**Background**

A maker of DC motor drives builds 500 drives a year, each with a six-pulse thyristor bridge. When one arm fails, the whole bridge now has to come out. The maker wants each arm as a plug-in thyristor rectifier stack: one thyristor with its cooling and its protection against overvoltage, exchanged as a unit by the plant's technician.

**Goals**

- Carry 100 A mean (175 A rms) on 230 V, 60 Hz mains, which may run 10% high.
- Keep the thyristor's junction at or below 125 °C in 40 °C air.
- Protect the thyristor from mains spikes and from steep voltage at turn-off.
- Exchange from the front, with the supply off, using one hand tool. No fastener may come loose from the module.
- Production cost of €120 at most, with tooling spread over three years.

**Constraints**

- 3,000 modules a year.
- At most 115 wide, 125 high and 220 mm long, apart from the firing cable; at most 1.2 kg.
- Between the poles, at least 3 mm through air, for 4 kV impulses.
- The cabinet is earthed and locked. Its fan blows sideways through the bay, and the drive's fuses clear faults.
- The module slides on an insulating shelf. Heights count from the shelf, sideways places from the bay's centre.
- Lower terminal: spring jaws for a 3 mm blade at least 60 mm wide, its middle 26 mm up. A key 25 mm to the right needs a slot 6.4 wide and 25 deep.
- Upper terminal: a 10 mm bus bar, its face 2 mm behind the blade's tip, with an M6 nut behind it, 89 mm up and 6.7 mm right, tightened to 5 N·m. A locating pin needs a 10 mm hole at the same height, 6.7 mm left.
- Firing cable: latching two-pole plug, 4.2 mm pitch, joined in front of the module.
- The jaws take 120 N to enter and to leave. Parts that stand out must bear a 20 N knock.

The designer's answer:

**1. What the mains and the rack ask**

- At 253 V the peak is 253 × √2 = 358 V. An 800 V thyristor leaves a factor of 2.2.
- At about 1.4 V forward drop, 100 A mean makes some 140 W of heat.
- The terminals lie 63 mm apart in height, one low and one high. The layout should use that.

**2. Two live sinks that are also the terminals**

A stud thyristor on one sink is the obvious alternative. The bay's height would allow it, but the same fin surface in the same length needs fins 50 mm high in gaps of about 6.4, nearly 8 to 1, which is a slender and costly extrusion die. The second pole would also need a 175 A cable and two more joints.

I choose a disc thyristor with 19 mm poles, clamped between two sinks, so heat and current leave by both faces.

- Both sinks are 6063-T6 extrusions, 76 mm wide, with fins running sideways along the fan's air. The upper has 13 fins and the lower 12. The deepest closed gaps are 25 mm, about 4 to 1.
- Fin surface is about 0.09 m². With sinks at 90 °C, 140 W needs 140 / (0.09 × 50) = 31 W/m²K, reasonable for fan air. That leaves 35 K for the disc and its joints, or 0.25 K/W.
- The base is 9 mm thick under the clamp. Pressure from a 10 mm head, spreading at 45°, covers 28 mm there, more than the pole.
- The blade and the bus flange are part of the extruded sections. Bolted copper terminals would add parts and joints, against the cost aim.
- Beside its key slot the blade has 60 × 3 = 180 mm², or 1.0 A/mm². Across its two holes the flange has 60 × 2.5 = 150 mm², or 1.2 A/mm².

**3. Holding 4.4 kN on the disc**

Two M6 bolts with a 50 mm grip have a stiffness of about 160 kN/mm. Between rigid bars, before the bars' own bending counts, 0.01 mm of settling would cost 1.6 kN. So the clamp needs springs.

- Twelve disc springs stand in four opposed packs of three. At 1,470 N a disc they give 3 × 1,470 = 4.4 kN, at 3.1 kN/mm.
- They sit in a well in the lower yoke, on a plunger whose socket rides on a ball-headed pivot pin in line with the disc. The yoke rocks there, so both bolts pull alike.
- The upper bar is rigid and bears on a 12 mm boss.
- Each half is 20 mm high and stands 1 mm off its sink, so it ends 0.5 mm inside the fin tips.
- Tightening torque is a poor measure of bolt force. Instead, a gauge screw in the plunger is locked flush with the yoke's back under 4.4 kN in a press. On the stack, the nuts are turned until it is flush again. A step of 0.14 mm is a tenth of the force.
- At mid-span the bar sees about 80 MPa, roughly half the yield of A380.

**4. Bolts that must not short the thyristor**

The bolts touch the yoke, so they are at the lower sink's potential. Moulded cups keep their heads off the upper bar, and glass-epoxy sleeves line them through the sinks. Each cup's neck laps its sleeve by 6.5 mm.

Four bushes glued to the sleeves turn the bolts into dowels. With the sleeves upright, their play lets the sinks twist by 0.4 / 55, or 0.4°, which is 0.6 mm at the blade's tip.

**5. Steep voltage and spikes**

- A 0.25 µF capacitor and a 50 Ω resistor lie in series across the thyristor. The resistor limits the discharge to 358 / 50 = 7.2 A. I estimate its heat at about 4 W and fit a 10 W part, 2 mm clear of the board.
- Eight opposed pairs of selenium cells give 8 × 35 = 280 V rms, above the mains' 253 V. The plates heal small punctures.
- The cells' stud is insulated by a tube whose ends stand in grooves in two end discs. The tube is 1 mm shorter than the space between the groove floors, so the nuts press the cells and not the tube.

**6. A front that gets pushed**

A hand pushing the module home lands on the capacitor, so the bracket behind the board must carry 120 N.

- Its strip has a notch for the capacitor's tie, leaving 8.5 mm. As a simple beam it sees 1,280 N·mm, or 225 MPa in 2 mm S355. In 1.5 mm sheet it would reach 400 MPa, past yield. The push also lands 14.5 mm below the strip's middle and twists it, which is to be tested.
- Its leg is a frame whose window, 22 × 23.5 mm, lets air into the fins.
- A folded fibre barrier hangs behind the board and roofs the front fins and the clamp.

**7. In, locked, and out again**

- The captive screw's thread is held in thread traces in the flange's slot, which park it square. It leaves them after about 3.5 turns, and its waist then floats. Eleven turns seat it, with 6 mm of thread in the rack's nut.
- Two fibre rings take the pull. At 60 N each, the front web as a simple beam sees 23 MPa. Their lower holes are slots, so the disc alone sets the sinks' spacing.
- The firing leads are clipped to the upper sink and run 120 mm to the plug.

**8. Making 3,000 a year**

- Sinks: extrude, saw, mill, drill, face only the seat, nickel plate. Fin tips and roots are rounded for the die.
- Clamp bar and yoke: die-cast A380, with draft of 1.5° to 4.5°.
- Pivot pin and plunger: turned 42CrMo4, hardened. Captive screw: turned and milled from tempered bar.
- Rings and barrier: fibre sheet, cut on steel-rule dies, which are cheap.
- Bracket: laser-cut, bent, tapped, zinc plated.
- Cups and end discs: moulded BMC with draft.
- Sleeves, bushes and stud tube: sawn glass-epoxy tube.
- Tabs and spacers: stamped strip.
- Board: FR4, drilled and soldered.

Bought: thyristor, selenium cells, capacitor, resistor, disc springs, bolts, stud, nuts, washers, other screws, centring pin, push rivet, lacing cord, terminals, lead clip and plug.

**9. Order of assembly**

1. Put springs, shim and yoke on the plunger; lock the gauge screw flush under 4.4 kN.
2. With the well upward, add the lower sink with its greased pivot pin, then the disc, the sleeves with their bushes, and the upper sink with its centring pin.
3. Add bar, cups, bolts and nuts. Tighten in turn until the gauge screw is flush.
4. Aside, solder the board and its crimped leads; stack the suppressor; fit both to the bracket.
5. Fit the barrier, then the loaded bracket.
6. Screw on the lead terminals; fit the plug and lead clip.
7. Fit the rings, then the captive screw.
8. Test blocking, firing and insulation.

**10. Check against the brief**

- Current: not shown by the sections' 1.2 A/mm² alone, as the joints heat too. The continuous rating is to be tested with the temperature.
- Junction at 125 °C: to be tested, at an air speed that the maker must give.
- Protection: suppressor rating met, 280 V against 253 V. Spike and turn-off behaviour to be tested.
- Air gap of 3 mm: met in the clamp, with about 5.5 mm over the cups' rims. The board's tracks must keep 3 mm. The 4 kV impulse is to be tested.
- Size: met within 220 × 115 × 125 mm: 198 × 91 × 112 mm with the captive screw parked, 209 long with it tight, about 115 high over the rear tab's lead, and about 102 wide over the soft loop of one firing lead.
- Mass: met, 1.07 kg plus 10 g of wire, against 1.2 kg.
- Rack fit: places met, with the blade 37.5 − 11.5 = 26 mm up and the screw 37.5 + 51.5 = 89. Whether key and pin allow the 0.6 mm of twist is still to be asked.
- 120 N out: met by calculation, 23 MPa in the rings against about 80 for fibre in bending.
- 120 N in: not shown. Bending alone gives 225 MPa in the bracket, and the twist comes on top. If the leg alone holds it, 120 × 14.5 = 1,740 N·mm adds 180 MPa of shear, together about 385 against 355. The strip must be deepened at the notch, then tested.
- 20 N knock on the suppressor's end: met in the bracket's ear, at 107 MPa against 355. The stud sees about 200 MPa where it passes the bracket, so its steel grade must be set and the stud tested. The thin terminal tabs miss it: at the receptacle's end, 18 mm beyond the end disc, 20 N gives 20 × 18 / 0.51 = 700 MPa, more than brass bears. They need a guard.
- Exchange: met with one driver, if its shaft is slender and at least 180 mm long; the plug is undone by hand.
- No loose fasteners: met. The captive screw leaves the rack's nut after 6 turns, with its thread still 11 − 3.5 − 6 = 1.5 mm behind the flange. There it hangs by its waist, and a driver, which only pushes, can't start it in the flange. To park it, the technician draws it forward by hand and turns it back 3.5 turns. Another 8.5 turns back would take it out, as with any captive screw that parks in a thread, so the exchange instructions give the 3.5 and say to stop there.
- Bus screw at 5 N·m: met, about 590 MPa in its waist against 900.
- Cost: not costed, so quotes must show the €120 before release. Terminals within the extrusions, cast clamp halves and steel-rule dies serve it.

Trade-offs, two of them still open:

- 0.1 mm of settling costs 7% of the clamp force.
- Behind each ring's 21 mm hole, the board's edge leaves only 13 mm for a fingertip. A 60 N pull there must be tried, and the board's edges notched there if it fails.
- Both sinks and the firing leads are live, so safety rests on the locked cabinet.
- The plug must be held forward while the module slides in.
- The barrier's rear edge only rests on the fins.
- A shorted suppressor relies on the drive's fuses. Their let-through is needed, to check its 1.5 mm² leads.

design.py (build123d, millimetres) builds the pieces and their assembly, and ends with product, the parts list, where each made piece names the folder of its shop programs. Its other words: bodies: what moves as one, the first standing still; joins: how the copies of a body hold; joints: a tree, each at 0 in the pose drawn; after: joints that move first; stops: copies that meet at the end of a range; order: each copy with the way it comes from, and how far; show: about six seconds of the product at work; comes_out: pulls right out; along: threaded on before the wire is fixed; hosted: borne by the machine named in part_of; part_of: the larger machine; in_place: wound, tied or threaded where it sits; yearly: how many are made in a year; spec: the ratings, loads, sizes and flows of such a product; tools: tool points with their payload; harnesses: wires and cables with their ends, holds and runs, cut to length. Part 1 of 2:

FILE: design.py
"""Plug-in thyristor rectifier stack: one disc between two live sinks, with snubber and surge suppressor."""
from math import acos, degrees, radians, sin, tan

from build123d import *


# Sinks: y runs back from the first fin; heights count from the plane midway between the sinks
WIDTH = 76
MID = 37.5  # out to the fin tips, on which the stack stands
FIN_PITCH, FIN_TIP, FIN_ROOT, ROOT_R, EDGE_R = 8.2, 1.5, 2.2, 1, 0.6
FRONT_FINS, UPPER_REAR_FINS, LOWER_REAR_FINS = 7, 6, 5
CLAMP_Y = 70.5  # axis of disc and clamp
REAR_FIN_Y = 2 * CLAMP_Y - (FRONT_FINS - 1) * FIN_PITCH
FRONT_Y = -FIN_ROOT / 2
SEAT_H, SEAT_L, LAND_H = 7, 37, 7.5  # seat for a TO-200AB disc, proud of the land beside it
FRONT_ROOT_H, BAY_H, REAR_ROOT_H, ROOT_FALL = 12.5, 16, 15, 0.3
STEP_Y, STEP_L, STEP_H = 95, 5, 9
TAIL_Y, TAIL_H, TAIL_T = 124, 10, 3
PORT_Y, PORT_H, PORT_D, PORT_SLIT, PORT_TOP_H = FIN_PITCH / 2, 13.4, 3.8, 2, 16  # for the rings' screws
HEEL_Y, KNEE_H, FLANGE_Y, FLANGE_H, FLANGE_T = 144.5, 41, 155, 61, 2.5
LOCK_X, LOCK_H, LOCK_SLOT_W, LOCK_SLOT_L = 6.7, 51.5, 5, 10.5
LOCATOR_X, LOCATOR_D = -LOCK_X, 10
BLADE_Y, BLADE_BEVEL, BLADE_TIP = 153, 5, 1.4  # for the rack's own spring jaws
KEY_X, KEY_Y, KEY_W = 25, 128, 6.4
KEY_R = 1.5  # the cutter's radius
KEY_LEAD, KEY_LEAD_ANGLE = 1.5, 30  # lead-in for the rack's key
KEY_MOUTH_W = KEY_W + 2 * KEY_LEAD * tan(radians(KEY_LEAD_ANGLE))
SIDE_SCREW_Y, SIDE_LUG_Y, SIDE_SCREW_H, SIDE_SCREW_DEPTH = 3 * FIN_PITCH, 5 * FIN_PITCH, 10.5, 9
LUG_X, LUG_H, LUG_FIN_T = -33.5, 31.5, 2

# Thyristor, TO-200AB
POLE_D, CERAMIC_D, CERAMIC_H, RIM_D, RIM_T = 19, 37, 10, 42, 0.8
CENTRE_HOLE_D, CENTRE_HOLE_DEPTH = 3.6, 2
GATE_D, GATE_ANGLE, TAG_W, TAG_ANGLE, TAG_REACH = 1.5, 152, 2.8, 135, 26
PIN_D, PIN_L, PIN_PROUD = 3.5, 6, 1.5  # a pin in each sink centres the disc

# Gate and cathode leads: a clip takes their pull, and a plug joins them to the drive's pulse transformer
P_CLIP_Y, P_CLIP_H, P_CLIP_SCREW_D = 57, 11.5, 4
P_CLIP_BORE = 3  # squeezes the twisted pair, 3.3 across, by a tenth
P_CLIP_W, P_CLIP_T, P_CLIP_REACH, P_CLIP_WASHER_T = 10, 1.2, 9.5, 0.8
P_CLIP_R = P_CLIP_BORE / 2 + P_CLIP_T
PLUG_X, PLUG_Y, PLUG_W, PLUG_H, PLUG_BODY_L, PLUG_L, PLUG_PITCH = -43.5, 80, 5.4, 9.6, 10, 19.6, 4.2
PLUG_ENTRY_W, PLUG_ENTRY_L = 3.4, 8

# Clamp, 4.4 kN: a rigid bar above, a rocking yoke with the springs below; their heights count from the sink's bay
BOLT_D, BOLT_L, BOLT_CENTRES, BOLT_HOLE_D, M6_CLEAR = 6, 60, 55, 12, 6.4
BAR_L, BAR_W, BAR_H, BAR_R, BAR_DRAFT = 75, 20, 20, 3.5, 1.5
BOSS_D, BOSS_H, BAR_FLOOR, BAR_HOLE_D = 12, 1, 5, 11
POCKET_D, CORE_L, CORE_W, CORE_DRAFT, HOLE_DRAFT = 15.6, 33, 9.6, 2.5, 4.5
POCKET_DEPTH = BAR_H - BAR_FLOOR
POCKET_H = BAY_H + BOSS_H + BAR_FLOOR
CUP_D, CUP_H, CUP_BORE, CUP_FLOOR, NECK_D, NECK_L, CUP_DRAFT = 15, 15.5, 12.3, 4.8, 10.6, 8, 0.5
SLEEVE_D, SLEEVE_WALL, SLEEVE_L = 7.5, 0.6, 37.5
BUSH_D, BUSH_BORE, BUSH_L = BOLT_HOLE_D - 0.1, SLEEVE_D + 0.1, 8.5
BUSH_PITCH = 21.5  # a bush in each sink makes the bolts dowels, which keep the sinks square to each other
HEAD_WASHER_T, SEAT_WASHER_T, FLANGE_NUT_H = 1.6, 0.5, 7.3
PIVOT_D, PIVOT_L, PIVOT_CHAMFER = PIN_D - 0.1, BAY_H - SEAT_H + PIN_PROUD, 0.3
PIVOT_HEAD_D, PIVOT_RIM, PIVOT_H, PIVOT_R = 10, 0.7, 2.3, 6
PLUNGER_D, PLUNGER_T, STEM_D, STEM_CHAMFER, SOCKET_ANGLE = 21, 2.5, 9.9, 0.5, 120
SOCKET_DEPTH = PIVOT_H - PIVOT_R + PIVOT_R / sin(radians(SOCKET_ANGLE / 2)) - BOSS_H
SPRING_D, SPRING_BORE, SPRING_T, NESTED, PACKS = 20, 10.2, 1.1, 3, 4  # opposed packs: 1.3 of travel, 3.1 kN a mm
SPRING_CONE = 0.125  # as fitted, 1470 N a disc; 0.45 when free
PACK_H = NESTED * SPRING_T + SPRING_CONE
BELLY_L, BELLY_FLAT, BELLY_W, BELLY_R = 56, 12, 32, 20  # the yoke widens gently, so that its walls run straight past the well
WELL_D, WELL_WALL, STEM_HOLE_D, YOKE_HOLE_D = 22.2, 4, 10.2, 6.8
WELL_DEPTH = PLUNGER_T + PACKS * PACK_H + SEAT_WASHER_T
# Force gauge: under 4.4 kN in a press, the screw in the plunger's stem is locked flush with the yoke's back.
# On the stack the nuts are turned until it is flush again; a step of 0.14 is a tenth of the force
GAUGE_D, GAUGE_L, GAUGE_PROUD, GAUGE_TAP_L = 6, 6, 0.8, 8
PLUNGER_L = BAR_H - GAUGE_PROUD

# Pull rings: from the middle between their two fasteners
RING_T, RING_HEEL_R, RING_NOSE_R, FINGER_AHEAD, FINGER_D = 2.5, 12.5, 17, 18, 21
RING_HOLE_D, RING_SLOT_L = 5.3, 13

# Bracket: x and z as in the stack, y from its front face
BRACKET_Y, CORNER_R = -9.5, 1
BRACKET_T, BEND_R = 2, 2
BEND_OUT = BEND_R + BRACKET_T
BRACKET_LEFT, BRACKET_RIGHT, STRIP_LOW, STRIP_TOP = -WIDTH / 2 - BRACKET_T, 16.5, 68, 83
EAR_W, EAR_HOLE_D = 16, 5.3
STOP_L = 6.2  # a thickness past its bend
TOE_LOW, TOE_TOP = 71, 75
LEG_FRONT, LEG_TOP_L, LEG_L, LEG_LOW, LEG_SHOULDER = 5.5, 20, 39, 43, 79
POST_W, FOOT_TOP, PORT_EYE_R = 3, 51.5, 5.5  # the leg is a frame round the air passages
TIE_NOTCH_W, TIE_NOTCH_TOP = 5, 74.5
SCREW_D, SCREW_CLEAR, SCREW_CORE = 3, 3.4, 2.5
SPLIT_WASHER_T = 1

# Barrier: from the first fin's tip
BARRIER_T, BARRIER_W, BARRIER_L, BARRIER_R, BARRIER_DROP = 0.5, WIDTH - 0.4, 98, 2.5, 57
BARRIER_AHEAD = -BRACKET_Y - STOP_L - BARRIER_T
WINDOW_X, WINDOW_W, WINDOW_END, WINDOW_DROP = BRACKET_RIGHT - BRACKET_T / 2, 4.5, 0.5, 4.8

# Snubber board: places from its middle, seen from the front
BOARD_X, BOARD_Z, BOARD_W, BOARD_H, BOARD_T = -2, 49, 74, 65, 1.6
BOARD_SCREWS = [(-29.5, 28.5), (10, 28.5)]  # the left one's thread clears the bracket's bend
CAP_X, CAP_Y, CAP_D, CAP_L, CAP_PITCH = 3, 12, 21, 56, 64
RES_X, RES_Y, RES_D, RES_L, RES_PITCH = 0, -9, 10, 54, 60
RES_LIFT = 2  # air between the hot resistor and the board
WIRE_D, WIRE_HOLE_D, LEAD_HOLE_D = 0.8, 1.1, 1.8
LEAD_PADS = {"J1": (-27, -18), "J2": (-34, 15.5), "J3": (-27, -1), "J4": (-34, 8.5)}  # lower sink, upper sink, rear tab, front tab: all clear of a finger in the ring
TIE_D, TIE_HOLE_D = 2, 2.4
TIE_R = (CAP_D + TIE_D) / 2
TIE_HOLES = [(CAP_X, CAP_Y + side * TIE_R) for side in (-1, 1)]
BRACKET_TAPS = [(BOARD_X + x, BOARD_Z + y) for x, y in BOARD_SCREWS]

# Suppressor: places along the stud count from the bracket's front face
STUD_X, STUD_Z, STUD_D, STUD_PITCH, STUD_L, STUD_AHEAD = -13.5, 99, 4.83, 25.4 / 32, 72, 8
NUT_AF, NUT_T, SPARE_NUT_AT = 9.5, 3.2, 56.5  # the rear mounting nut is a spare and clamps nothing
CELL_W, CELL_T, CELL_PAIRS, STACK_BORE = 26, 0.9, 8, 10.3  # opposed pairs of 35 V rms each
SPACER_D, SPACER_T = 20, 2
TAB_W, TAB_T, TAB_REACH = 4.8, 0.8, 23
DETENT_D, DETENT_X = 1.4, TAB_REACH - 3.2
END_D, END_T, PLATE_WASHER_T, CONE_WASHER_H = 26, 3.5, 1, 1.45
TUBE_D, TUBE_WALL, TUBE_L = 10, 1, 32  # short of the floors of the discs' grooves, so that the nuts press the cells
END_BORE, SPIGOT_D, SPIGOT_L, GROOVE_DEPTH, END_DRAFT = 5, 7.7, 5, 1.5, 0.5
CLIP_L, RECEPTACLE_L = 6.5, 14.5
PAIR_PITCH = 2 * CELL_T + SPACER_T
CELLS_L = CELL_PAIRS * PAIR_PITCH - SPACER_T
STACK_MID = BRACKET_T + NUT_T + CONE_WASHER_H + PLATE_WASHER_T + END_T + TAB_T + CELLS_L / 2

# Captive screw, ISO M6: lengths from under its head. Its thread runs free in the rack's 10 mm bus bar, then 6 into the nut behind
LOCK_D, LOCK_PITCH, LOCK_L, LOCK_TRAVEL, LOCK_OUT, LOCK_WASHER_H = 6, 1, 24, 11, 8.5, 2
SHOULDER_L, WAIST_D, WAIST_END, POINT_L, POINT_D = 0.6, 4.4, 12, 3.5, 0.6
HEAD_AF, HEAD_H, HEAD_CHAMFER, COLLAR_D, COLLAR_T, SLOT_W, SLOT_DEPTH = 11, 6.4, 0.5, 13.6, 1.3, 1.5, 2

# Crimp terminals: the rings are DIN 46234 3-2.5
LUG_T, LUG_REACH, BARREL_D, BARREL_BORE, BARREL_L = 0.8, 11, 3.9, 2.3, 5

# Wiring: silicone, for the heat of sinks and resistor; currents are rms
BOARD_WIRE, FIRING_WIRE = "1.5 mm2 silicone 600 V black", "AWG22 silicone 600 V"
SNUBBER_AMPS, LEAKAGE_AMPS, GATE_AMPS = 0.3, 0.01, 0.3
LEAD_WAYS = {  # the lean at which it is soldered, its free length, and the corners that the fitter bends it round
    "J1": [(-1, -3, -1), 53, (-27, -20, 20), (-11, -17, 16), (-12, -3, 6)],
    "J2": [(0, -2, 1), 90, (-43, -13, 85), (-43, 5, 80), (-42, 38, 76)],  # behind the bracket it keeps above the air passages
    "J3": [(-1, -3, 1), 115, (-39, -24, 63), (-39, -28, 87), (-35, 3, 114), (-44, 14, 101)],  # arches over the front tab, the other pole
    "J4": [(0, -1, 0), 60, (-33, -23, 71), (-45, -18, 85)],
}
FIRING_WAYS = {  # length and corners of each slack loop
    "gate": [77, (-46, 94, 36), (-48, 92, 21), (-52, 82, 18), (-50, 80, 32)],
    "cathode": [98, (-42, 110, 40), (-51, 111, 51), (-58, 104, 56), (-53, 94, 50)],
}
TWIST_BEHIND, PIGTAIL_L = 12, 120  # from the clip: led forward, the plug stands 30 clear of the rings, where a hand mates it
PIGTAIL_WAY = [(-45, 32, 36), (-48, 24, 22), (-47, 40, 7)]

UP = (Align.CENTER, Align.CENTER, Align.MIN)
DOWN = (Align.CENTER, Align.CENTER, Align.MAX)


def rounded(corners):
    """A face through corners (u, v, radius)."""
    with BuildSketch() as outline:
        with BuildLine():
            FilletPolyline([c[:2] for c in corners], radius=[c[2] for c in corners], close=True)
        make_face()
    return outline.sketch


def ring(outside, bore, height):
    with BuildPart() as part:
        with BuildSketch():
            Circle(outside / 2)
            Circle(bore / 2, mode=Mode.SUBTRACT)
        extrude(amount=height)
    return part.part


def turned(*profile):
    """A body of revolution through (radius, z)."""
    with BuildPart() as part:
        with BuildSketch(Plane.XZ):
            Polygon(*profile, align=None)
        revolve(axis=Axis.Z)
    return part.part


def sink_section(rear_fins, tail):
    """What both extrusions share: seat, screw port, fins and clamp bay; tail closes the rear end."""
    fins = [i * FIN_PITCH for i in range(FRONT_FINS)] + [REAR_FIN_Y + i * FIN_PITCH for i in range(rear_fins)]
    roots = [LAND_H, PORT_TOP_H] + [FRONT_ROOT_H] * (FRONT_FINS - 2) + [BAY_H]
    roots += [REAR_ROOT_H - i * ROOT_FALL for i in range(rear_fins - 1)] + [TAIL_H + TAIL_T]
    corners = []
    for y, before, behind in zip(fins, roots, roots[1:]):
        corners += [(y - FIN_ROOT / 2, before, ROOT_R), (y - FIN_TIP / 2, MID, EDGE_R),
                    (y + FIN_TIP / 2, MID, EDGE_R), (y + FIN_ROOT / 2, behind, ROOT_R)]
    corners[1] = (FRONT_Y, MID, EDGE_R)  # the front face is square to the seat
    seat_front, seat_rear = CLAMP_Y - SEAT_L / 2, CLAMP_Y + SEAT_L / 2
    corners += tail + [(TAIL_Y, TAIL_H, 0), (STEP_Y + STEP_L, STEP_H, 0), (STEP_Y, LAND_H, 0),
                       (seat_rear, LAND_H, 0), (seat_rear, SEAT_H, 0), (seat_front, SEAT_H, 0), (seat_front, LAND_H, 0)]
    with BuildSketch() as section:
        add(rounded(corners))
        with Locations((PORT_Y, PORT_H)):  # screw port
            Circle(PORT_D / 2, mode=Mode.SUBTRACT)
            Rectangle(PORT_SLIT, PORT_D, align=(Align.CENTER, Align.MIN), mode=Mode.SUBTRACT)
    return section.sketch


def upper_section():
    inner = FLANGE_Y - FLANGE_T
    return sink_section(UPPER_REAR_FINS, [
        (HEEL_Y - 1.6, TAIL_H + TAIL_T, 2), (inner, KNEE_H + 0.5, 3), (inner, FLANGE_H, EDGE_R),
        (FLANGE_Y, FLANGE_H, EDGE_R), (FLANGE_Y, KNEE_H, 5), (HEEL_Y, TAIL_H, 4)])


def lower_section():
    bevel_y, middle = BLADE_Y - BLADE_BEVEL, TAIL_H + TAIL_T / 2
    return sink_section(LOWER_REAR_FINS, [
        (bevel_y, TAIL_H + TAIL_T, 0), (BLADE_Y, middle + BLADE_TIP / 2, EDGE_R),
        (BLADE_Y, middle - BLADE_TIP / 2, EDGE_R), (bevel_y, TAIL_H, 0)])


def sink(section, pin_depth):
    with BuildPart() as part:
        with BuildSketch(Plane.YZ):
            add(section)
        extrude(amount=WIDTH / 2, both=True)
        with Locations((0, CLAMP_Y, SEAT_H)):
            Cylinder(PIN_D / 2, pin_depth, align=UP, mode=Mode.SUBTRACT)
            with GridLocations(BOLT_CENTRES, 0, 2, 1):
                Hole(BOLT_HOLE_D / 2)
    return part.part


def make_upper_sink():
    """The cathode: its flange is screwed to the bus bar."""
    with BuildPart() as part:
        add(sink(upper_section(), PIN_L - PIN_PROUD))
        with BuildSketch(Plane.XZ.offset(-FLANGE_Y)):
            with Locations((LOCATOR_X, LOCK_H)):
                Circle(LOCATOR_D / 2)
            with Locations((LOCK_X, LOCK_H)):  # M6 thread in the slot's flanks keeps the screw captive
                SlotOverall(LOCK_SLOT_L, LOCK_SLOT_W, rotation=90)
                Circle(LOCK_D / 2)
        extrude(amount=FLANGE_T, mode=Mode.SUBTRACT)
        with BuildSketch(Plane.YZ.offset(-WIDTH / 2)):  # threads for bracket, lug and lead clip
            with Locations((SIDE_SCREW_Y, SIDE_SCREW_H), (SIDE_LUG_Y, SIDE_SCREW_H)):
                Circle(SCREW_D / 2)
            with Locations((P_CLIP_Y, P_CLIP_H)):
                Circle(P_CLIP_SCREW_D / 2)
        extrude(amount=SIDE_SCREW_DEPTH, mode=Mode.SUBTRACT)
    return part.part


def make_lower_sink():
    """The anode: its keyed blade plugs into the rack's jaws. It is fitted upside down, so x changes sides."""
    with BuildPart() as part:
        add(sink(lower_section(), BAY_H - SEAT_H))
        with BuildSketch(Plane.XY.offset(TAIL_H)):
            with Locations((-KEY_X, BLADE_Y)):
                RectangleRounded(KEY_W, 2 * (BLADE_Y - KEY_Y), KEY_R)
                Trapezoid(KEY_MOUTH_W, KEY_LEAD, 90 - KEY_LEAD_ANGLE, rotation=180, align=(Align.CENTER, Align.MIN))
        extrude(amount=TAIL_T, mode=Mode.SUBTRACT)
        with BuildSketch(Plane.XZ):
            with Locations((-LUG_X, LUG_H)):
                Circle(SCREW_CLEAR / 2)
        extrude(amount=FIN_ROOT, both=True, mode=Mode.SUBTRACT)
    return part.part


def make_clamp_bar():
    """The clamp's rigid side: it bears flat on the upper sink by its central boss."""
    floor = Plane.XY.offset(BOSS_H + BAR_FLOOR)
    with BuildPart() as part:
        with BuildSketch(Plane.XY.offset(BOSS_H + BAR_H)):
            RectangleRounded(BAR_L, BAR_W, BAR_R)
        extrude(amount=-BAR_H, taper=BAR_DRAFT)
        fillet(faces().sort_by(Axis.Z)[0].edges(), 1.5)
        Cone(BOSS_D / 2, BOSS_D / 2 + BOSS_H, BOSS_H, align=UP)
        with BuildSketch(floor):
            RectangleRounded(CORE_L, CORE_W, 1.5)
        extrude(amount=POCKET_DEPTH, taper=-CORE_DRAFT, mode=Mode.SUBTRACT)
        with Locations(floor), GridLocations(BOLT_CENTRES, 0, 2, 1):
            Cone(POCKET_D / 2, POCKET_D / 2 + POCKET_DEPTH * tan(radians(CORE_DRAFT)), POCKET_DEPTH, align=UP, mode=Mode.SUBTRACT)
        fillet(edges().filter_by_position(Axis.Z, floor.origin.Z - 0.1, floor.origin.Z + 0.1), 0.6)
        with Locations(floor), GridLocations(BOLT_CENTRES, 0, 2, 1):
            Cone(BAR_HOLE_D / 2 + BAR_FLOOR * tan(radians(HOLE_DRAFT)), BAR_HOLE_D / 2, BAR_FLOOR, align=DOWN, mode=Mode.SUBTRACT)
    return part.part


def make_clamp_yoke():
    """Houses springs and plunger, and rocks with them on the pivot, so that both bolts pull alike."""
    with BuildPart() as part:
        with BuildSketch(Plane.XY.offset(BAR_H)):
            quarter = [(BAR_L / 2, BAR_W / 2, BAR_R), (BELLY_L / 2, BAR_W / 2, BELLY_R), (BELLY_FLAT / 2, BELLY_W / 2, BELLY_R)]
            side = quarter + [(-x, y, r) for x, y, r in reversed(quarter)]
            add(rounded(side + [(-x, -y, r) for x, y, r in side]))
        extrude(amount=-BAR_H, taper=BAR_DRAFT)
        fillet(faces().sort_by(Axis.Z)[0].edges(), 1.5)
        with BuildSketch(Plane.XY.offset(WELL_DEPTH)):
            Circle(WELL_D / 2)
        extrude(amount=-WELL_DEPTH, taper=-CORE_DRAFT, mode=Mode.SUBTRACT)
        hub = WELL_D + 2 * WELL_WALL
        pocket_l = (BOLT_CENTRES + POCKET_D - hub) / 2
        with BuildSketch(Plane.XY.offset(BAR_FLOOR)), GridLocations(hub + pocket_l, 0, 2, 1):
            SlotOverall(pocket_l, POCKET_D)
        extrude(amount=POCKET_DEPTH, taper=-CORE_DRAFT, mode=Mode.SUBTRACT)
        for floor in (WELL_DEPTH, BAR_FLOOR):
            fillet(edges().filter_by(Plane.XY).filter_by_position(Axis.Z, floor - 0.1, floor + 0.1), 0.6)
        with BuildSketch(Plane.XY.offset(WELL_DEPTH)):
            Circle(STEM_HOLE_D / 2)
        with BuildSketch(), GridLocations(BOLT_CENTRES, 0, 2, 1):
            Circle(YOKE_HOLE_D / 2)
        extrude(amount=BAR_FLOOR, taper=-HOLE_DRAFT, mode=Mode.SUBTRACT)
    return part.part


def make_pivot_pin():
    """Its ball head carries the plunger; its shank goes through the lower sink and centres the disc"""
    with BuildPart() as part:
        with Locations((0, 0, PIVOT_H - PIVOT_R)):
            Sphere(PIVOT_R)
        split(bisect_by=Plane.XY.offset(PIVOT_RIM))
        Cylinder(PIVOT_HEAD_D / 2, PIVOT_RIM, align=UP)
        Cylinder(PIVOT_D / 2, PIVOT_L, align=DOWN)
        chamfer(edges().sort_by(Axis.Z)[0], PIVOT_CHAMFER)
    return part.part


def make_plunger():
    """Its socket rides, greased, on the pivot; its flange bears the springs, and its stem guides them"""
    with BuildPart() as part:
        Cylinder(PLUNGER_D / 2, PLUNGER_T, align=UP)
        Cylinder(STEM_D / 2, PLUNGER_L, align=UP)
        chamfer(edges().sort_by(Axis.Z)[-1], STEM_CHAMFER)
        Cone(SOCKET_DEPTH * tan(radians(SOCKET_ANGLE / 2)), 0, SOCKET_DEPTH, align=UP, mode=Mode.SUBTRACT)
        with Locations((0, 0, PLUNGER_L)):
            Hole(GAUGE_D / 2, GAUGE_TAP_L)
    return part.part


def make_insulating_cup():
    """Keeps a bolt's head off the upper bar; its neck laps the sleeve."""
    rim, tip = (length * tan(radians(CUP_DRAFT)) for length in (CUP_H, NECK_L))
    socket = SLEEVE_D / 2 + 0.15
    return turned((M6_CLEAR / 2, 0), (socket, 0), (socket + tip, -NECK_L), (NECK_D / 2 - tip, -NECK_L), (NECK_D / 2, 0),
                  (CUP_D / 2 - 0.3, 0), (CUP_D / 2, 0.3), (CUP_D / 2 + rim, CUP_H), (CUP_BORE / 2 + rim, CUP_H),
                  (CUP_BORE / 2, CUP_FLOOR), (M6_CLEAR / 2, CUP_FLOOR))


def make_bolt_sleeve():
    return ring(SLEEVE_D, SLEEVE_D - 2 * SLEEVE_WALL, SLEEVE_L)


def make_centring_bush():
    return ring(BUSH_D, BUSH_BORE, BUSH_L)


def make_pull_ring():
    with BuildPart() as part:
        with BuildSketch():
            with GridLocations(0, 2 * PORT_H, 1, 2):
                Circle(RING_HEEL_R)
            with Locations((-FINGER_AHEAD, 0)):
                Circle(RING_NOSE_R)
            reach = Vector(FINGER_AHEAD, PORT_H)
            side = reach.normalized().rotate(Axis.Z, degrees(acos((RING_NOSE_R - RING_HEEL_R) / reach.length)))
            flank = [(RING_HEEL_R, PORT_H), (side.X * RING_HEEL_R, PORT_H + side.Y * RING_HEEL_R),
                     (side.X * RING_NOSE_R - FINGER_AHEAD, side.Y * RING_NOSE_R)]
            Polygon(*flank, *[(x, -y) for x, y in reversed(flank)], align=None)
            with Locations((-FINGER_AHEAD, 0)):
                Circle(FINGER_D / 2, mode=Mode.SUBTRACT)
            with Locations((0, PORT_H)):
                Circle(RING_HOLE_D / 2, mode=Mode.SUBTRACT)
            with Locations((0, -PORT_H)):  # the slot leaves the sinks' spacing to the disc
                SlotOverall(RING_SLOT_L, RING_HOLE_D, rotation=90, mode=Mode.SUBTRACT)
        extrude(amount=RING_T)
    return part.part


def make_barrier():
    """Roofs the upper fins and hangs behind the board, between ring and bracket; the bracket's toe hooks through its window."""
    with BuildPart() as part:
        with BuildSketch(Plane.YZ):
            outer = -BARRIER_AHEAD - BARRIER_T
            add(rounded([(BARRIER_L, 0, 0), (BARRIER_L, BARRIER_T, 0), (outer, BARRIER_T, BARRIER_R + BARRIER_T),
                         (outer, -BARRIER_DROP, 0), (-BARRIER_AHEAD, -BARRIER_DROP, 0), (-BARRIER_AHEAD, 0, BARRIER_R)]))
        extrude(amount=BARRIER_W / 2, both=True)
        with Locations((WINDOW_X, WINDOW_END, -WINDOW_DROP)):
            Box(WINDOW_W, 2 * BARRIER_AHEAD, 2 * WINDOW_DROP, align=(Align.CENTER, Align.MAX, Align.MIN), mode=Mode.SUBTRACT)
    return part.part


def bracket_front():
    """Strip and ear between the bends, in x and z."""
    left, right, tie = BRACKET_LEFT + BEND_OUT, BRACKET_RIGHT - BEND_OUT, BOARD_X + CAP_X
    with BuildSketch() as front:
        add(rounded([(left, STRIP_LOW, 0), (tie - TIE_NOTCH_W / 2, STRIP_LOW, CORNER_R),
                     (tie - TIE_NOTCH_W / 2, TIE_NOTCH_TOP, CORNER_R), (tie + TIE_NOTCH_W / 2, TIE_NOTCH_TOP, CORNER_R),
                     (tie + TIE_NOTCH_W / 2, STRIP_LOW, CORNER_R), (right, STRIP_LOW, 0), (right, STRIP_TOP, 0),
                     (STUD_X + EAR_W / 2, STRIP_TOP, BEND_R), (STUD_X + EAR_W / 2, STUD_Z, 0),
                     (STUD_X - EAR_W / 2, STUD_Z, 0), (STUD_X - EAR_W / 2, STRIP_TOP, BEND_R), (left, STRIP_TOP, 0)]))
        with Locations((STUD_X, STUD_Z)):
            Circle(EAR_W / 2)
            Circle(EAR_HOLE_D / 2, mode=Mode.SUBTRACT)
    return front.sketch


def bracket_leg():
    """The leg on the upper sink's far side, in y and z: its posts stand in line with fins, and its window passes the air"""
    first, post, r = FIN_ROOT / 2 - BRACKET_Y, SIDE_SCREW_Y - BRACKET_Y, CORNER_R
    with BuildSketch() as leg:
        add(rounded([(BEND_OUT, STRIP_LOW, 0), (LEG_FRONT, STRIP_LOW, r), (LEG_FRONT, LEG_LOW, 3), (LEG_L, LEG_LOW, 3),
                     (LEG_L, FOOT_TOP, 2), (post + POST_W / 2, FOOT_TOP, r), (post + POST_W / 2, LEG_SHOULDER, 3),
                     (LEG_TOP_L, STRIP_TOP, 3), (BEND_OUT, STRIP_TOP, 0)]))
        with Locations((first, FOOT_TOP)):
            Rectangle(post - POST_W / 2 - first, 2 * MID - FOOT_TOP, align=Align.MIN, mode=Mode.SUBTRACT)
        with Locations((PORT_Y - BRACKET_Y, MID + PORT_H)):
            Circle(PORT_EYE_R)
            fillet(leg.face().inner_wires()[0].vertices(), 1.5)
            Circle(EAR_HOLE_D / 2, mode=Mode.SUBTRACT)
        with Locations((SIDE_SCREW_Y - BRACKET_Y, MID + SIDE_SCREW_H)):
            Circle(SCREW_CLEAR / 2, mode=Mode.SUBTRACT)
    return leg.sketch


def bracket_stop():
    """The short leg, in y and z: its toe bears on the first fin, its edge on the barrier's flap."""
    toe, r = FRONT_Y - BRACKET_Y, CORNER_R
    return rounded([(BEND_OUT, STRIP_LOW, 0), (STOP_L, STRIP_LOW, r), (STOP_L, TOE_LOW, r), (toe, TOE_LOW, r),
                    (toe, TOE_TOP, r), (STOP_L, TOE_TOP, r), (STOP_L, STRIP_TOP, r), (BEND_OUT, STRIP_TOP, 0)])


def make_bracket():
    with BuildPart() as part:
        with BuildSketch(Plane.XZ):
            add(bracket_front())
        extrude(amount=-BRACKET_T)
        with BuildSketch(Plane.XY.offset(STRIP_LOW)):  # the two bends
            for x, side in ((BRACKET_LEFT + BEND_OUT, Align.MAX), (BRACKET_RIGHT - BEND_OUT, Align.MIN)):
                with BuildSketch(mode=Mode.PRIVATE) as bend:
                    Circle(BEND_OUT)
                    Circle(BEND_R, mode=Mode.SUBTRACT)
                    Rectangle(BEND_OUT, BEND_OUT, align=(side, Align.MAX), mode=Mode.INTERSECT)
                add(Pos(x, BEND_OUT) * bend.sketch)
        extrude(amount=STRIP_TOP - STRIP_LOW)
        with BuildSketch(Plane.YZ.offset(BRACKET_LEFT)):
            add(bracket_leg())
        with BuildSketch(Plane.YZ.offset(BRACKET_RIGHT - BRACKET_T)):
            add(bracket_stop())
        extrude(amount=BRACKET_T)
        with Locations(Plane.XZ), Locations(*BRACKET_TAPS):  # M3 for the board
            Hole(SCREW_D / 2, BRACKET_T)
    return part.part


def make_snubber_board():
    with BuildPart() as part:
        with BuildSketch():
            Rectangle(BOARD_W, BOARD_H)
            for places, d in ((BOARD_SCREWS, SCREW_CLEAR), (TIE_HOLES, TIE_HOLE_D), (LEAD_PADS.values(), LEAD_HOLE_D)):
                with Locations(*places):
                    Circle(d / 2, mode=Mode.SUBTRACT)
            for place, pitch in (((CAP_X, CAP_Y), CAP_PITCH), ((RES_X, RES_Y), RES_PITCH)):
                with Locations(place), GridLocations(pitch, 0, 2, 1):
                    Circle(WIRE_HOLE_D / 2, mode=Mode.SUBTRACT)
        extrude(amount=BOARD_T)
    return part.part


def make_cell_spacer():
    return ring(SPACER_D, STACK_BORE, SPACER_T)


def make_end_disc():
    """The tube ends in its groove and laps its spigot: 10 of creepage from the tab to the stud."""
    slope = tan(radians(END_DRAFT))
    return turned((END_BORE / 2, -SPIGOT_L), (SPIGOT_D / 2 - (SPIGOT_L + GROOVE_DEPTH) * slope, -SPIGOT_L), (SPIGOT_D / 2, GROOVE_DEPTH),
                  (STACK_BORE / 2, GROOVE_DEPTH), (STACK_BORE / 2 + GROOVE_DEPTH * slope, 0), (END_D / 2 - END_T * slope, 0),
                  (END_D / 2, END_T), (END_BORE / 2 + (SPIGOT_L + END_T) * slope, END_T))


def make_stud_tube():
    return ring(TUBE_D, TUBE_D - 2 * TUBE_WALL, TUBE_L)


def make_terminal_tab():
    with BuildPart() as part:
        with BuildSketch():
            Circle(SPACER_D / 2)
            Rectangle(TAB_REACH, TAB_W, align=(Align.MIN, Align.CENTER))
            fillet(vertices(), CORNER_R)
            Circle(STACK_BORE / 2, mode=Mode.SUBTRACT)
            with Locations((DETENT_X, 0)):
                Circle(DETENT_D / 2, mode=Mode.SUBTRACT)
        extrude(amount=TAB_T)
    return part.part


def captive_screw_profile():
    """(radius, z) from the point to the top of the head."""
    run_out, corner = (LOCK_D - WAIST_D) / 2, HEAD_AF / 3 ** 0.5 + 0.05
    return [(POINT_D / 2, -LOCK_L), (LOCK_D / 2, POINT_L - LOCK_L), (LOCK_D / 2, -WAIST_END - run_out),
            (WAIST_D / 2, -WAIST_END + run_out), (WAIST_D / 2, -SHOULDER_L - run_out), (LOCK_D / 2, -SHOULDER_L), (LOCK_D / 2, 0),
            (COLLAR_D / 2, 0), (COLLAR_D / 2, COLLAR_T), (corner, COLLAR_T), (corner, HEAD_H - HEAD_CHAMFER), (HEAD_AF / 2 - 0.1, HEAD_H)]


def make_captive_screw():
    with BuildPart() as part:
        add(turned((0, -LOCK_L), *captive_screw_profile(), (0, HEAD_H)))
        with BuildSketch(Plane.XY.offset(COLLAR_T)):
            Circle(COLLAR_D / 2)
            RegularPolygon(HEAD_AF / 2, 6, major_radius=False, mode=Mode.SUBTRACT)
        extrude(amount=HEAD_H, mode=Mode.SUBTRACT)
        with Locations((0, 0, HEAD_H)):
            Box(SLOT_W, COLLAR_D, SLOT_DEPTH, align=DOWN, mode=Mode.SUBTRACT)
    return part.part


# Bought parts

def make_thyristor():
    """Cathode up, with its gate pin and cathode tag."""
    with BuildPart() as part:
        Cylinder(POLE_D / 2, 2 * SEAT_H)
        Cylinder(CERAMIC_D / 2, CERAMIC_H)
        with BuildSketch(Plane.XY.offset(CERAMIC_H / 2)):
            Circle(RIM_D / 2)
            Rectangle(TAG_REACH, TAG_W, rotation=TAG_ANGLE, align=(Align.MIN, Align.CENTER))
        extrude(amount=-RIM_T)
        with BuildSketch(Plane.YZ.rotated((0, 0, GATE_ANGLE))):
            Circle(GATE_D / 2)
        extrude(amount=TAG_REACH)
        with Locations((0, 0, SEAT_H), (0, 0, -SEAT_H)):
            Cylinder(CENTRE_HOLE_D / 2, 2 * CENTRE_HOLE_DEPTH, mode=Mode.SUBTRACT)
    return part.part


def split_ring(outside, bore, height):
    with BuildPart() as part:
        add(ring(outside, bore, height))
        Box(outside, 0.6, height, align=(Align.MIN, Align.CENTER, Align.MIN), mode=Mode.SUBTRACT)
    return part.part


def coned_ring(outside, bore, thickness, cone):
    return turned((outside / 2, 0), (outside / 2, thickness), (bore / 2, thickness + cone), (bore / 2, cone))


def nut(flats, bore, height):
    with BuildPart() as part:
        with BuildSketch():
            RegularPolygon(flats / 2, 6, major_radius=False)
        extrude(amount=height)
        add(turned((bore / 2, 0), (0.48 * flats, 0), (0.48 * flats + height, height / 2), (0.48 * flats, height), (bore / 2, height)),
            mode=Mode.INTERSECT)
    return part.part


def pan_screw(d, length, head_d, head_h, point=0.4):
    with BuildPart() as part:
        Cylinder(head_d / 2, head_h, align=UP)
        fillet(edges().sort_by(Axis.Z)[-1], 0.6 * head_h)
        add(turned((0, 0), (0, -length), (max(d / 2 - point, d / 10), -length), (d / 2, point - length), (d / 2, 0)))
        with Locations((0, 0, head_h)), PolarLocations(0, 2, angular_range=180):
            Box(0.55 * head_d, 0.13 * head_d, 0.6 * head_h, align=DOWN, mode=Mode.SUBTRACT)
    return part.part


def make_tie_bolt():
    with BuildPart() as part:
        Cylinder(5, BOLT_D, align=UP)
        Cylinder(BOLT_D / 2, BOLT_L, align=DOWN)
        rims = edges().filter_by(GeomType.CIRCLE).sort_by(Axis.Z)
        chamfer([rims[0], rims[-1]], 0.6)
        with BuildSketch(Plane.XY.offset(BOLT_D)):
            RegularPolygon(2.5, 6, major_radius=False)
        extrude(amount=-3.3, mode=Mode.SUBTRACT)
    return part.part


def make_gauge_screw():
    with BuildPart() as part:
        Cylinder(GAUGE_D / 2, GAUGE_L, align=DOWN)
        chamfer(edges().sort_by(Axis.Z)[0], 0.6)
        with BuildSketch():
            RegularPolygon(1.5, 6, major_radius=False)
        extrude(amount=-2.3, mode=Mode.SUBTRACT)
    return part.part


def make_flange_nut():
    with BuildPart() as part:
        add(nut(10, BOLT_D, FLANGE_NUT_H))
        add(turned((BOLT_D / 2, 0), (7.1, 0), (7.1, 1.1), (BOLT_D / 2, 2.9)))
    return part.part


def make_push_rivet():
    """Its barbs fold over in the screw port"""
    core, barb, shank, neck = 1.4, PORT_D / 2 + 0.2, PORT_D / 2 - 0.1, RING_HOLE_D / 2 - 0.15
    barbs = [p for z in (-11, -9, -7) for p in ((core, z - 1), (barb, z), (core, z))]
    return turned((0, -12), *barbs, (shank, -5.5), (shank, -RING_T), (neck, -RING_T), (neck, 0), (5.2, 0), (5.2, 0.5), (3, 1), (0, 1))


def make_selenium_cell():
    with BuildPart() as part:
        Box(CELL_W, CELL_W, CELL_T, align=UP)
        Hole(STACK_BORE / 2)
    return part.part


def make_stud():
    with BuildPart() as part:
        Cylinder(STUD_D / 2, STUD_L, align=UP)
        chamfer(edges().filter_by(GeomType.CIRCLE), 0.5)
    return part.part


def make_receptacle():
    """Angled: its mouth is at the origin, and the lead leaves along -z."""
    with BuildPart() as part:
        with BuildSketch(Plane.YZ):
            RectangleRounded(TAB_W + 1, TAB_T + 1.4, 0.8)
        extrude(amount=CLIP_L + 1)
        with BuildSketch(Plane.YZ):
            Rectangle(3, 1.2)
        extrude(amount=RECEPTACLE_L)
        with BuildSketch(Plane.YZ):
            Rectangle(TAB_W + 0.2, TAB_T - 0.04)  # the rolled lips pinch the tab
            Rectangle(1, 2, align=(Align.CENTER, Align.MIN))
        extrude(amount=CLIP_L + 0.3, mode=Mode.SUBTRACT)
        with Locations((RECEPTACLE_L, 0, -BARREL_L)):
            add(ring(BARREL_D, BARREL_BORE, BARREL_L))
    return part.part


def make_ring_lug():
    with BuildPart() as part:
        with BuildSketch():
            Circle(3)
            Rectangle(LUG_REACH - BARREL_L + 1, 2.8, align=(Align.MIN, Align.CENTER))
            Circle(1.6, mode=Mode.SUBTRACT)
        extrude(amount=LUG_T)
        add(Plane.YZ.offset(LUG_REACH - BARREL_L) * Pos(0, BARREL_D / 2 + 0.1) * ring(BARREL_D, BARREL_BORE, BARREL_L))
    return part.part


def make_lead_clip():
    """Closed round both leads, with its screw hole at the origin."""
    with BuildPart() as part:
        Cylinder(P_CLIP_W / 2, 2 * P_CLIP_T, align=UP)
        with BuildSketch(Plane.XZ):
            Rectangle(P_CLIP_REACH, 2 * P_CLIP_T, align=(Align.MAX, Align.MIN))
            with Locations((-P_CLIP_REACH, P_CLIP_R)):
                Circle(P_CLIP_R)
                Circle(P_CLIP_BORE / 2, mode=Mode.SUBTRACT)
        extrude(amount=P_CLIP_W / 2, both=True)
        Hole(2.2)
    return part.part


def make_gate_plug():
    """Mini-Fit Jr. receptacle, 1 gate, 2 cathode. The leads enter at the origin; two shrouded sockets and the latch point along z."""
    with BuildPart() as part:
        Box(PLUG_W, PLUG_H, PLUG_BODY_L, align=UP)
        with GridLocations(0, PLUG_PITCH, 1, 2):
            Box(3.6, 3.6, PLUG_L, align=UP)
            Box(PLUG_ENTRY_W, PLUG_ENTRY_W, PLUG_ENTRY_L, align=UP, mode=Mode.SUBTRACT)
            with Locations((0, 0, PLUG_L)):
                Box(1.8, 1.8, 7, align=DOWN, mode=Mode.SUBTRACT)
        with Locations((0, PLUG_H / 2, PLUG_BODY_L)):
            Box(3.4, 4, 1.5, align=DOWN)
            with Locations((0, 2.5)):
                Box(3.4, 1, 12)
    return part.part


def axial_part(end, pitch, lift=0):
    """A body lying along the board, with both wires bent down through it; end is (radius, x) from the side inward."""
    height = lift + max(r for r, x in end)
    with BuildPart() as part:
        add(Pos(0, 0, height) * Rot(0, 90, 0) * turned(*[(r, -x) for r, x in reversed(end)], *end))
        with BuildLine(Plane.XZ) as path:
            tail = -BOARD_T - 1.5
            FilletPolyline((-pitch / 2, tail), (-pitch / 2, height), (pitch / 2, height), (pitch / 2, tail), radius=1.2)
        with BuildSketch(Plane(path.line @ 0, z_dir=path.line % 0)):
            Circle(WIRE_D / 2)
        sweep()
    return part.part


def make_capacitor():
    r, x = CAP_D / 2, CAP_L / 2  # rolled rim, sunk lid, glass seal and eyelet
    return axial_part([(r, x - 0.4), (r - 0.4, x), (r - 1.2, x), (r - 1.2, x - 1.5), (5.5, x - 1.5), (5, x - 0.8),
                       (1.2, x - 0.8), (1.2, x + 1.2), (0, x + 1.2)], CAP_PITCH)


def make_resistor():
    r, x = RES_D / 2, RES_L / 2
    return axial_part([(r, x - 1), (r - 1, x), (0, x)], RES_PITCH, RES_LIFT)


def make_capacitor_tie():
    with BuildPart() as part:
        with BuildLine(Plane.YZ) as path:
            back = -BOARD_T - 1.2
            FilletPolyline((TIE_R, CAP_D / 2), (TIE_R, back), (-TIE_R, back), (-TIE_R, CAP_D / 2), radius=1.2)
            CenterArc((0, CAP_D / 2), TIE_R, 0, 180)
        with BuildSketch(Plane(path.line @ 0, z_dir=path.line % 0)):
            Circle(TIE_D / 2)
        sweep()
    return part.part


# Places
MIDDLE = Pos(0, 0, MID)
HALVES = [Pos(0, CLAMP_Y, MID), Pos(0, CLAMP_Y, MID) * Rot(0, 180, 0)]  # z leads outward: up, down
HEADS = [HALVES[0] * Pos(side * BOLT_CENTRES / 2, 0, POCKET_H) for side in (-1, 1)]
YOKE = HALVES[1] * Pos(0, 0, BAY_H + BOSS_H)
YOKE_HOLES = [YOKE * Pos(side * BOLT_CENTRES / 2, 0) for side in (1, -1)]
SPRINGS = [YOKE * Pos(0, 0, PLUNGER_T + pack * PACK_H + i * SPRING_T + pack % 2 * (SPRING_T + SPRING_CONE)) * Rot(180 * pack, 0, 0)
           for pack in range(PACKS) for i in range(NESTED)]
NEAR_SIDE = Plane((WIDTH / 2, PORT_Y, MID), (0, 1, 0), (1, 0, 0)).location
FAR_SIDE = Plane((BRACKET_LEFT, PORT_Y, MID), (0, -1, 0), (-1, 0, 0)).location
SINK_END = Plane((-WIDTH / 2, 0, MID), (0, 0, 1), (-1, 0, 0)).location
UPPER_LUG, LEG_FOOT = SINK_END * Pos(SIDE_SCREW_H, SIDE_LUG_Y), SINK_END * Pos(SIDE_SCREW_H, SIDE_SCREW_Y, BRACKET_T)
P_CLIP = SINK_END * Pos(P_CLIP_H, P_CLIP_Y)
P_CLIP_EYE = (P_CLIP * Pos(-P_CLIP_REACH, 0, P_CLIP_R)).position
PLUG = Plane((PLUG_X, PLUG_Y, PLUG_H / 2), (-1, 0, 0), (0, 1, 0)).location
LOWER_LUG = Pos(LUG_X, FRONT_Y, MID - LUG_H) * Rot(90, 0, 0)
BOARD = Pos(BOARD_X, BRACKET_Y, BOARD_Z) * Rot(90, 0, 0)
ON_BOARD = BOARD * Pos(0, 0, BOARD_T)
SCREW_SEATS = [lug * Pos(0, 0, LUG_T) for lug in (UPPER_LUG, LOWER_LUG)] + [ON_BOARD * Pos(x, y) for x, y in BOARD_SCREWS] + [LEG_FOOT]
SCREW_HEADS = [seat * Pos(0, 0, SPLIT_WASHER_T) for seat in SCREW_SEATS]
STUD = Plane((STUD_X, BRACKET_Y, STUD_Z), (-1, 0, 0), (0, 1, 0)).location
CELLS = STUD * Pos(0, 0, STACK_MID - CELLS_L / 2)
ENDS = [STUD * Pos(0, 0, STACK_MID) * Rot(flip, 0, 0) * Pos(0, 0, CELLS_L / 2) for flip in (180, 0)]  # front, rear
CLIPS = [CELLS * Pos(TAB_REACH - CLIP_L, 0, z) for z in (-TAB_T / 2, CELLS_L + TAB_T / 2)]
LOCK = Pos(LOCK_X, FLANGE_Y - FLANGE_T - LOCK_TRAVEL - LOCK_WASHER_H, MID + LOCK_H) * Rot(90, 0, 0)

RIGHT, LEFT, BACK, FRONT, ABOVE, BELOW = (1, 0, 0), (-1, 0, 0), (0, 1, 0), (0, -1, 0), (0, 0, 1), (0, 0, -1)


def board_lead(name, ref, net, amps, terminal):
    """Crimped first, then soldered through its plated hole; a fillet of clear neutral-cure silicone stiffens its root"""
    lean, *way = LEAD_WAYS[ref]
    return {"name": name, "after": "Capacitor tie-1",
            "ends": {ref: {"board": "Snubber board-1", "ref": ref, "out": lean}, "crimp": terminal},
            "runs": [{"via": [ref, *way, "crimp"], "dressed": True}],
            "wires": [[net, f"{ref}.1", "crimp.1", BOARD_WIRE, amps]]}


def crimp(by, copy, on, mouth):
    return {"by": by, "drawn": copy, "on": on, "at": mouth.position, "out": mouth.x_axis.direction, "after": copy}


def thyristor_lead(angle, height):
    way = Vector(RIGHT).rotate(Axis.Z, angle)
    return {"by": "lead", "on": "Thyristor-1", "at": Vector(0, CLAMP_Y, MID + height) + way * TAG_REACH, "out": way}


def put(way, travel, *copies):
    return {"put": list(copies), "from": way, "travel": travel}


def both(name):
    return f"{name}-1", f"{name}-2"


def made(folder, material, finish, **more):
    return {"folder": folder, "material": material, "finish": finish, **more}


def bought(name, material, finish, grams, **more):
    return {"bought": name, "material": material, "finish": finish, "grams": grams, **more}


def thread(male, d, pitch, start, end):
    return {"male": male, "d": d, "pitch": pitch, "from": start, "to": end}

def clamp_steps():
    """The yoke is filled and its gauge set; with its well upward, the stack is then built on it."""
    yoke = [*[f"Disc spring-{i + 1}" for i in range(PACKS * NESTED)], "Seat washer-1", "Clamp yoke-1", "Gauge screw-1"]
    dowels = [{"group": f"dowel-{i}", "steps": [{"put": [f"Bolt sleeve-{i}"]}, put(BELOW, 20, f"Centring bush-{2 * i - 1}"),
                                                put(ABOVE, 30, f"Centring bush-{2 * i}")]} for i in (1, 2)]
    return [{"put": ["Plunger-1"]}, *[put(BELOW, 30, copy) for copy in yoke],
            {"group": "lower half", "steps": [{"put": ["Lower sink-1"]}, put(BELOW, 40, "Pivot pin-1")]}, put(ABOVE, 40, "@lower half"),
            put(ABOVE, 20, "Thyristor-1"), *dowels, *[put(ABOVE, 30, group) for group in both("@dowel")],
            {"group": "upper half", "steps": [{"put": ["Upper sink-1"]}, put(BELOW, 20, "Centring pin-1")]}, put(ABOVE, 30, "@upper half"),
            put(ABOVE, 40, "Clamp bar-1"), put(ABOVE, 40, *both("Insulating cup")), put(ABOVE, 30, *both("Head washer")),
            put(ABOVE, 90, *both("Tie bolt")), put(BELOW, 30, *both("Flange nut"))]


def suppressor_steps():
    stack, ends = [], ["Plate washer", "Conical washer", "Stack nut"]
    for i in range(CELL_PAIRS, 0, -1):
        stack += [f"Cell spacer-{i}", f"Selenium cell-{2 * i}", f"Selenium cell-{2 * i - 1}"]
    front = ["Stud tube-1", "Terminal tab-2", *stack[1:], "Terminal tab-1", "End disc-1", "Stud-1", *[f"{name}-1" for name in ends]]
    rear = [f"{name}-2" for name in (*ends, "Mounting nut")]
    return [{"put": ["End disc-2"]}] + [put(FRONT, STUD_L, copy) for copy in front] + [put(BACK, STUD_L, copy) for copy in rear]


BLUE_GREY = "#8495a3 paint"
YELLOW_ZINC = "#a89462 zinc steel"
TIGHT = 360 * LOCK_TRAVEL / LOCK_PITCH
NUT_THREAD = [thread(False, STUD_D, STUD_PITCH, (0, 0, 0), (0, 0, NUT_T))]
LUG_MOUTH, CLIP_MOUTH = Pos(LUG_REACH, 0, BARREL_D / 2), Pos(RECEPTACLE_L, 0, -BARREL_L) * Rot(0, 90, 0)

if __name__ == "__main__":
    cup, sleeve, bush, pull_ring = make_insulating_cup(), make_bolt_sleeve(), make_centring_bush(), make_pull_ring()
    cell, spacer, tab, end_disc = make_selenium_cell(), make_cell_spacer(), make_terminal_tab(), make_end_disc()
    bolt, flange_nut, stud_nut = make_tie_bolt(), make_flange_nut(), nut(NUT_AF, STUD_D, NUT_T)
    spring = coned_ring(SPRING_D, SPRING_BORE, SPRING_T, SPRING_CONE)
    cone_washer = coned_ring(11, EAR_HOLE_D, 1.2, CONE_WASHER_H - 1.2)  # as fitted; 1.55 high when free
    screw, port_screw = pan_screw(SCREW_D, 10, 5.6, 2.4), pan_screw(4.8, 16, 9.1, 4, 3.8)
    lug, receptacle = make_ring_lug(), make_receptacle()
    assembly = Compound(children=[
        MIDDLE * Rot(0, 180, 0) * make_lower_sink(),  # Lower sink-1
        MIDDLE * make_upper_sink(),  # Upper sink-1
        HALVES[0] * make_thyristor(),  # Thyristor-1
        HALVES[0] * Pos(0, 0, SEAT_H - PIN_PROUD) * split_ring(PIN_D, 2, PIN_L),  # Centring pin-1
        HALVES[1] * Pos(0, 0, BAY_H) * make_pivot_pin(),  # Pivot pin-1
        HALVES[0] * Pos(0, 0, BAY_H) * make_clamp_bar(),  # Clamp bar-1
        *[place * cup for place in HEADS],  # Insulating cup
        *[place * Pos(0, 0, CUP_FLOOR) * ring(12, M6_CLEAR, HEAD_WASHER_T) for place in HEADS],  # Head washer
        *[place * Pos(0, 0, CUP_FLOOR + HEAD_WASHER_T) * bolt for place in HEADS],  # Tie bolt
        *[place * Pos(0, 0, -SLEEVE_L) * sleeve for place in YOKE_HOLES],  # Bolt sleeve
        *[place * Pos(0, 0, -BUSH_L - z) * bush for place in YOKE_HOLES for z in (0, BUSH_PITCH)],  # Centring bush
        YOKE * make_clamp_yoke(),  # Clamp yoke-1
        YOKE * make_plunger(),  # Plunger-1
        *[place * spring for place in SPRINGS],  # Disc spring
        YOKE * Pos(0, 0, WELL_DEPTH - SEAT_WASHER_T) * ring(21, 15, SEAT_WASHER_T),  # Seat washer-1
        YOKE * Pos(0, 0, BAR_H) * make_gauge_screw(),  # Gauge screw-1
        *[place * Pos(0, 0, BAR_FLOOR) * flange_nut for place in YOKE_HOLES],  # Flange nut
        Pos(0, 0, 2 * MID) * make_barrier(),  # Barrier-1
        Pos(0, BRACKET_Y, 0) * make_bracket(),  # Bracket-1
        NEAR_SIDE * pull_ring,  # Pull ring-1
        FAR_SIDE * Pos(0, 0, RING_T) * Rot(0, 180, 0) * pull_ring,  # Pull ring-2
        FAR_SIDE * Pos(0, -PORT_H, -BRACKET_T) * ring(15, RING_HOLE_D, BRACKET_T),  # Spacer washer-1
        NEAR_SIDE * Pos(0, PORT_H, RING_T) * make_push_rivet(),  # Push rivet-1
        NEAR_SIDE * Pos(0, -PORT_H, RING_T) * port_screw,  # Ring screw-1
        *[FAR_SIDE * Pos(0, h, RING_T) * port_screw for h in (-PORT_H, PORT_H)],  # Ring screw
        *[place * lug for place in (UPPER_LUG, LOWER_LUG)],  # Ring terminal
        *[seat * split_ring(5.6, 3.1, SPLIT_WASHER_T) for seat in SCREW_SEATS],  # Lock washer
        SCREW_HEADS[4] * screw,  # Bracket screw-1
        *[place * pan_screw(SCREW_D, 8, 5.6, 2.4) for place in SCREW_HEADS[:2]],  # Lug screw
        LOWER_LUG * Pos(0, 0, -LUG_FIN_T) * Rot(180, 0, 0) * nut(5.5, SCREW_D, 2.4),  # Lug nut-1
        P_CLIP * make_lead_clip(),  # Lead clip-1
        P_CLIP * Pos(0, 0, 2 * P_CLIP_T) * ring(9, 4.3, P_CLIP_WASHER_T),  # Clip washer-1
        P_CLIP * Pos(0, 0, 2 * P_CLIP_T + P_CLIP_WASHER_T) * pan_screw(P_CLIP_SCREW_D, 10, 8, 3.1),  # Clip screw-1
        PLUG * make_gate_plug(),  # Gate plug-1
        BOARD * make_snubber_board(),  # Snubber board-1
        ON_BOARD * Pos(CAP_X, CAP_Y) * make_capacitor(),  # Capacitor-1
        ON_BOARD * Pos(CAP_X, CAP_Y) * make_capacitor_tie(),  # Capacitor tie-1
        ON_BOARD * Pos(RES_X, RES_Y) * make_resistor(),  # Resistor-1
        *[place * screw for place in SCREW_HEADS[2:4]],  # Board screw
        STUD * Pos(0, 0, -STUD_AHEAD) * make_stud(),  # Stud-1
        STUD * Pos(0, 0, STACK_MID - TUBE_L / 2) * make_stud_tube(),  # Stud tube-1
        *[CELLS * Pos(0, 0, i * PAIR_PITCH + z) * cell for i in range(CELL_PAIRS) for z in (0, CELL_T)],  # Selenium cell
        *[CELLS * Pos(0, 0, i * PAIR_PITCH - SPACER_T) * spacer for i in range(1, CELL_PAIRS)],  # Cell spacer
        *[end * tab for end in ENDS],  # Terminal tab
        *[end * Pos(0, 0, TAB_T) * end_disc for end in ENDS],  # End disc
        *[end * Pos(0, 0, TAB_T + END_T) * ring(15, EAR_HOLE_D, PLATE_WASHER_T) for end in ENDS],  # Plate washer
        *[end * Pos(0, 0, TAB_T + END_T + PLATE_WASHER_T) * cone_washer for end in ENDS],  # Conical washer
        *[end * Pos(0, 0, TAB_T + END_T + PLATE_WASHER_T + CONE_WASHER_H) * stud_nut for end in ENDS],  # Stack nut
        *[STUD * Pos(0, 0, z) * stud_nut for z in (-NUT_T, SPARE_NUT_AT)],  # Mounting nut
        *[place * receptacle for place in CLIPS],  # Receptacle
        LOCK * make_captive_screw(),  # Captive screw-1
        LOCK * Pos(0, 0, -LOCK_WASHER_H) * coned_ring(14, M6_CLEAR, 1.5, LOCK_WASHER_H - 1.5),  # Terminal washer-1
    ])

product = {
    "name": "Plug-in thyristor rectifier stack",
    "yearly": 3000,
    "part_of": "DC motor drive",  # the fuses, the fan and the earthed, locked cabinet are the drive's
    "pieces": {
        "Upper sink": made("upper_sink", "aluminium 6063-T6", "nickel", threads=[
            thread(False, LOCK_D, LOCK_PITCH, (LOCK_X, FLANGE_Y, LOCK_H), (LOCK_X, FLANGE_Y - FLANGE_T, LOCK_H))]),
        "Lower sink": made("lower_sink", "aluminium 6063-T6", "nickel"),
        "Clamp bar": made("clamp_bar", "aluminium A380", "aluminium"),
        "Clamp yoke": made("clamp_yoke", "aluminium A380", "aluminium"),
        "Pivot pin": made("pivot_pin", "alloy steel 42CrMo4", "blackened steel"),
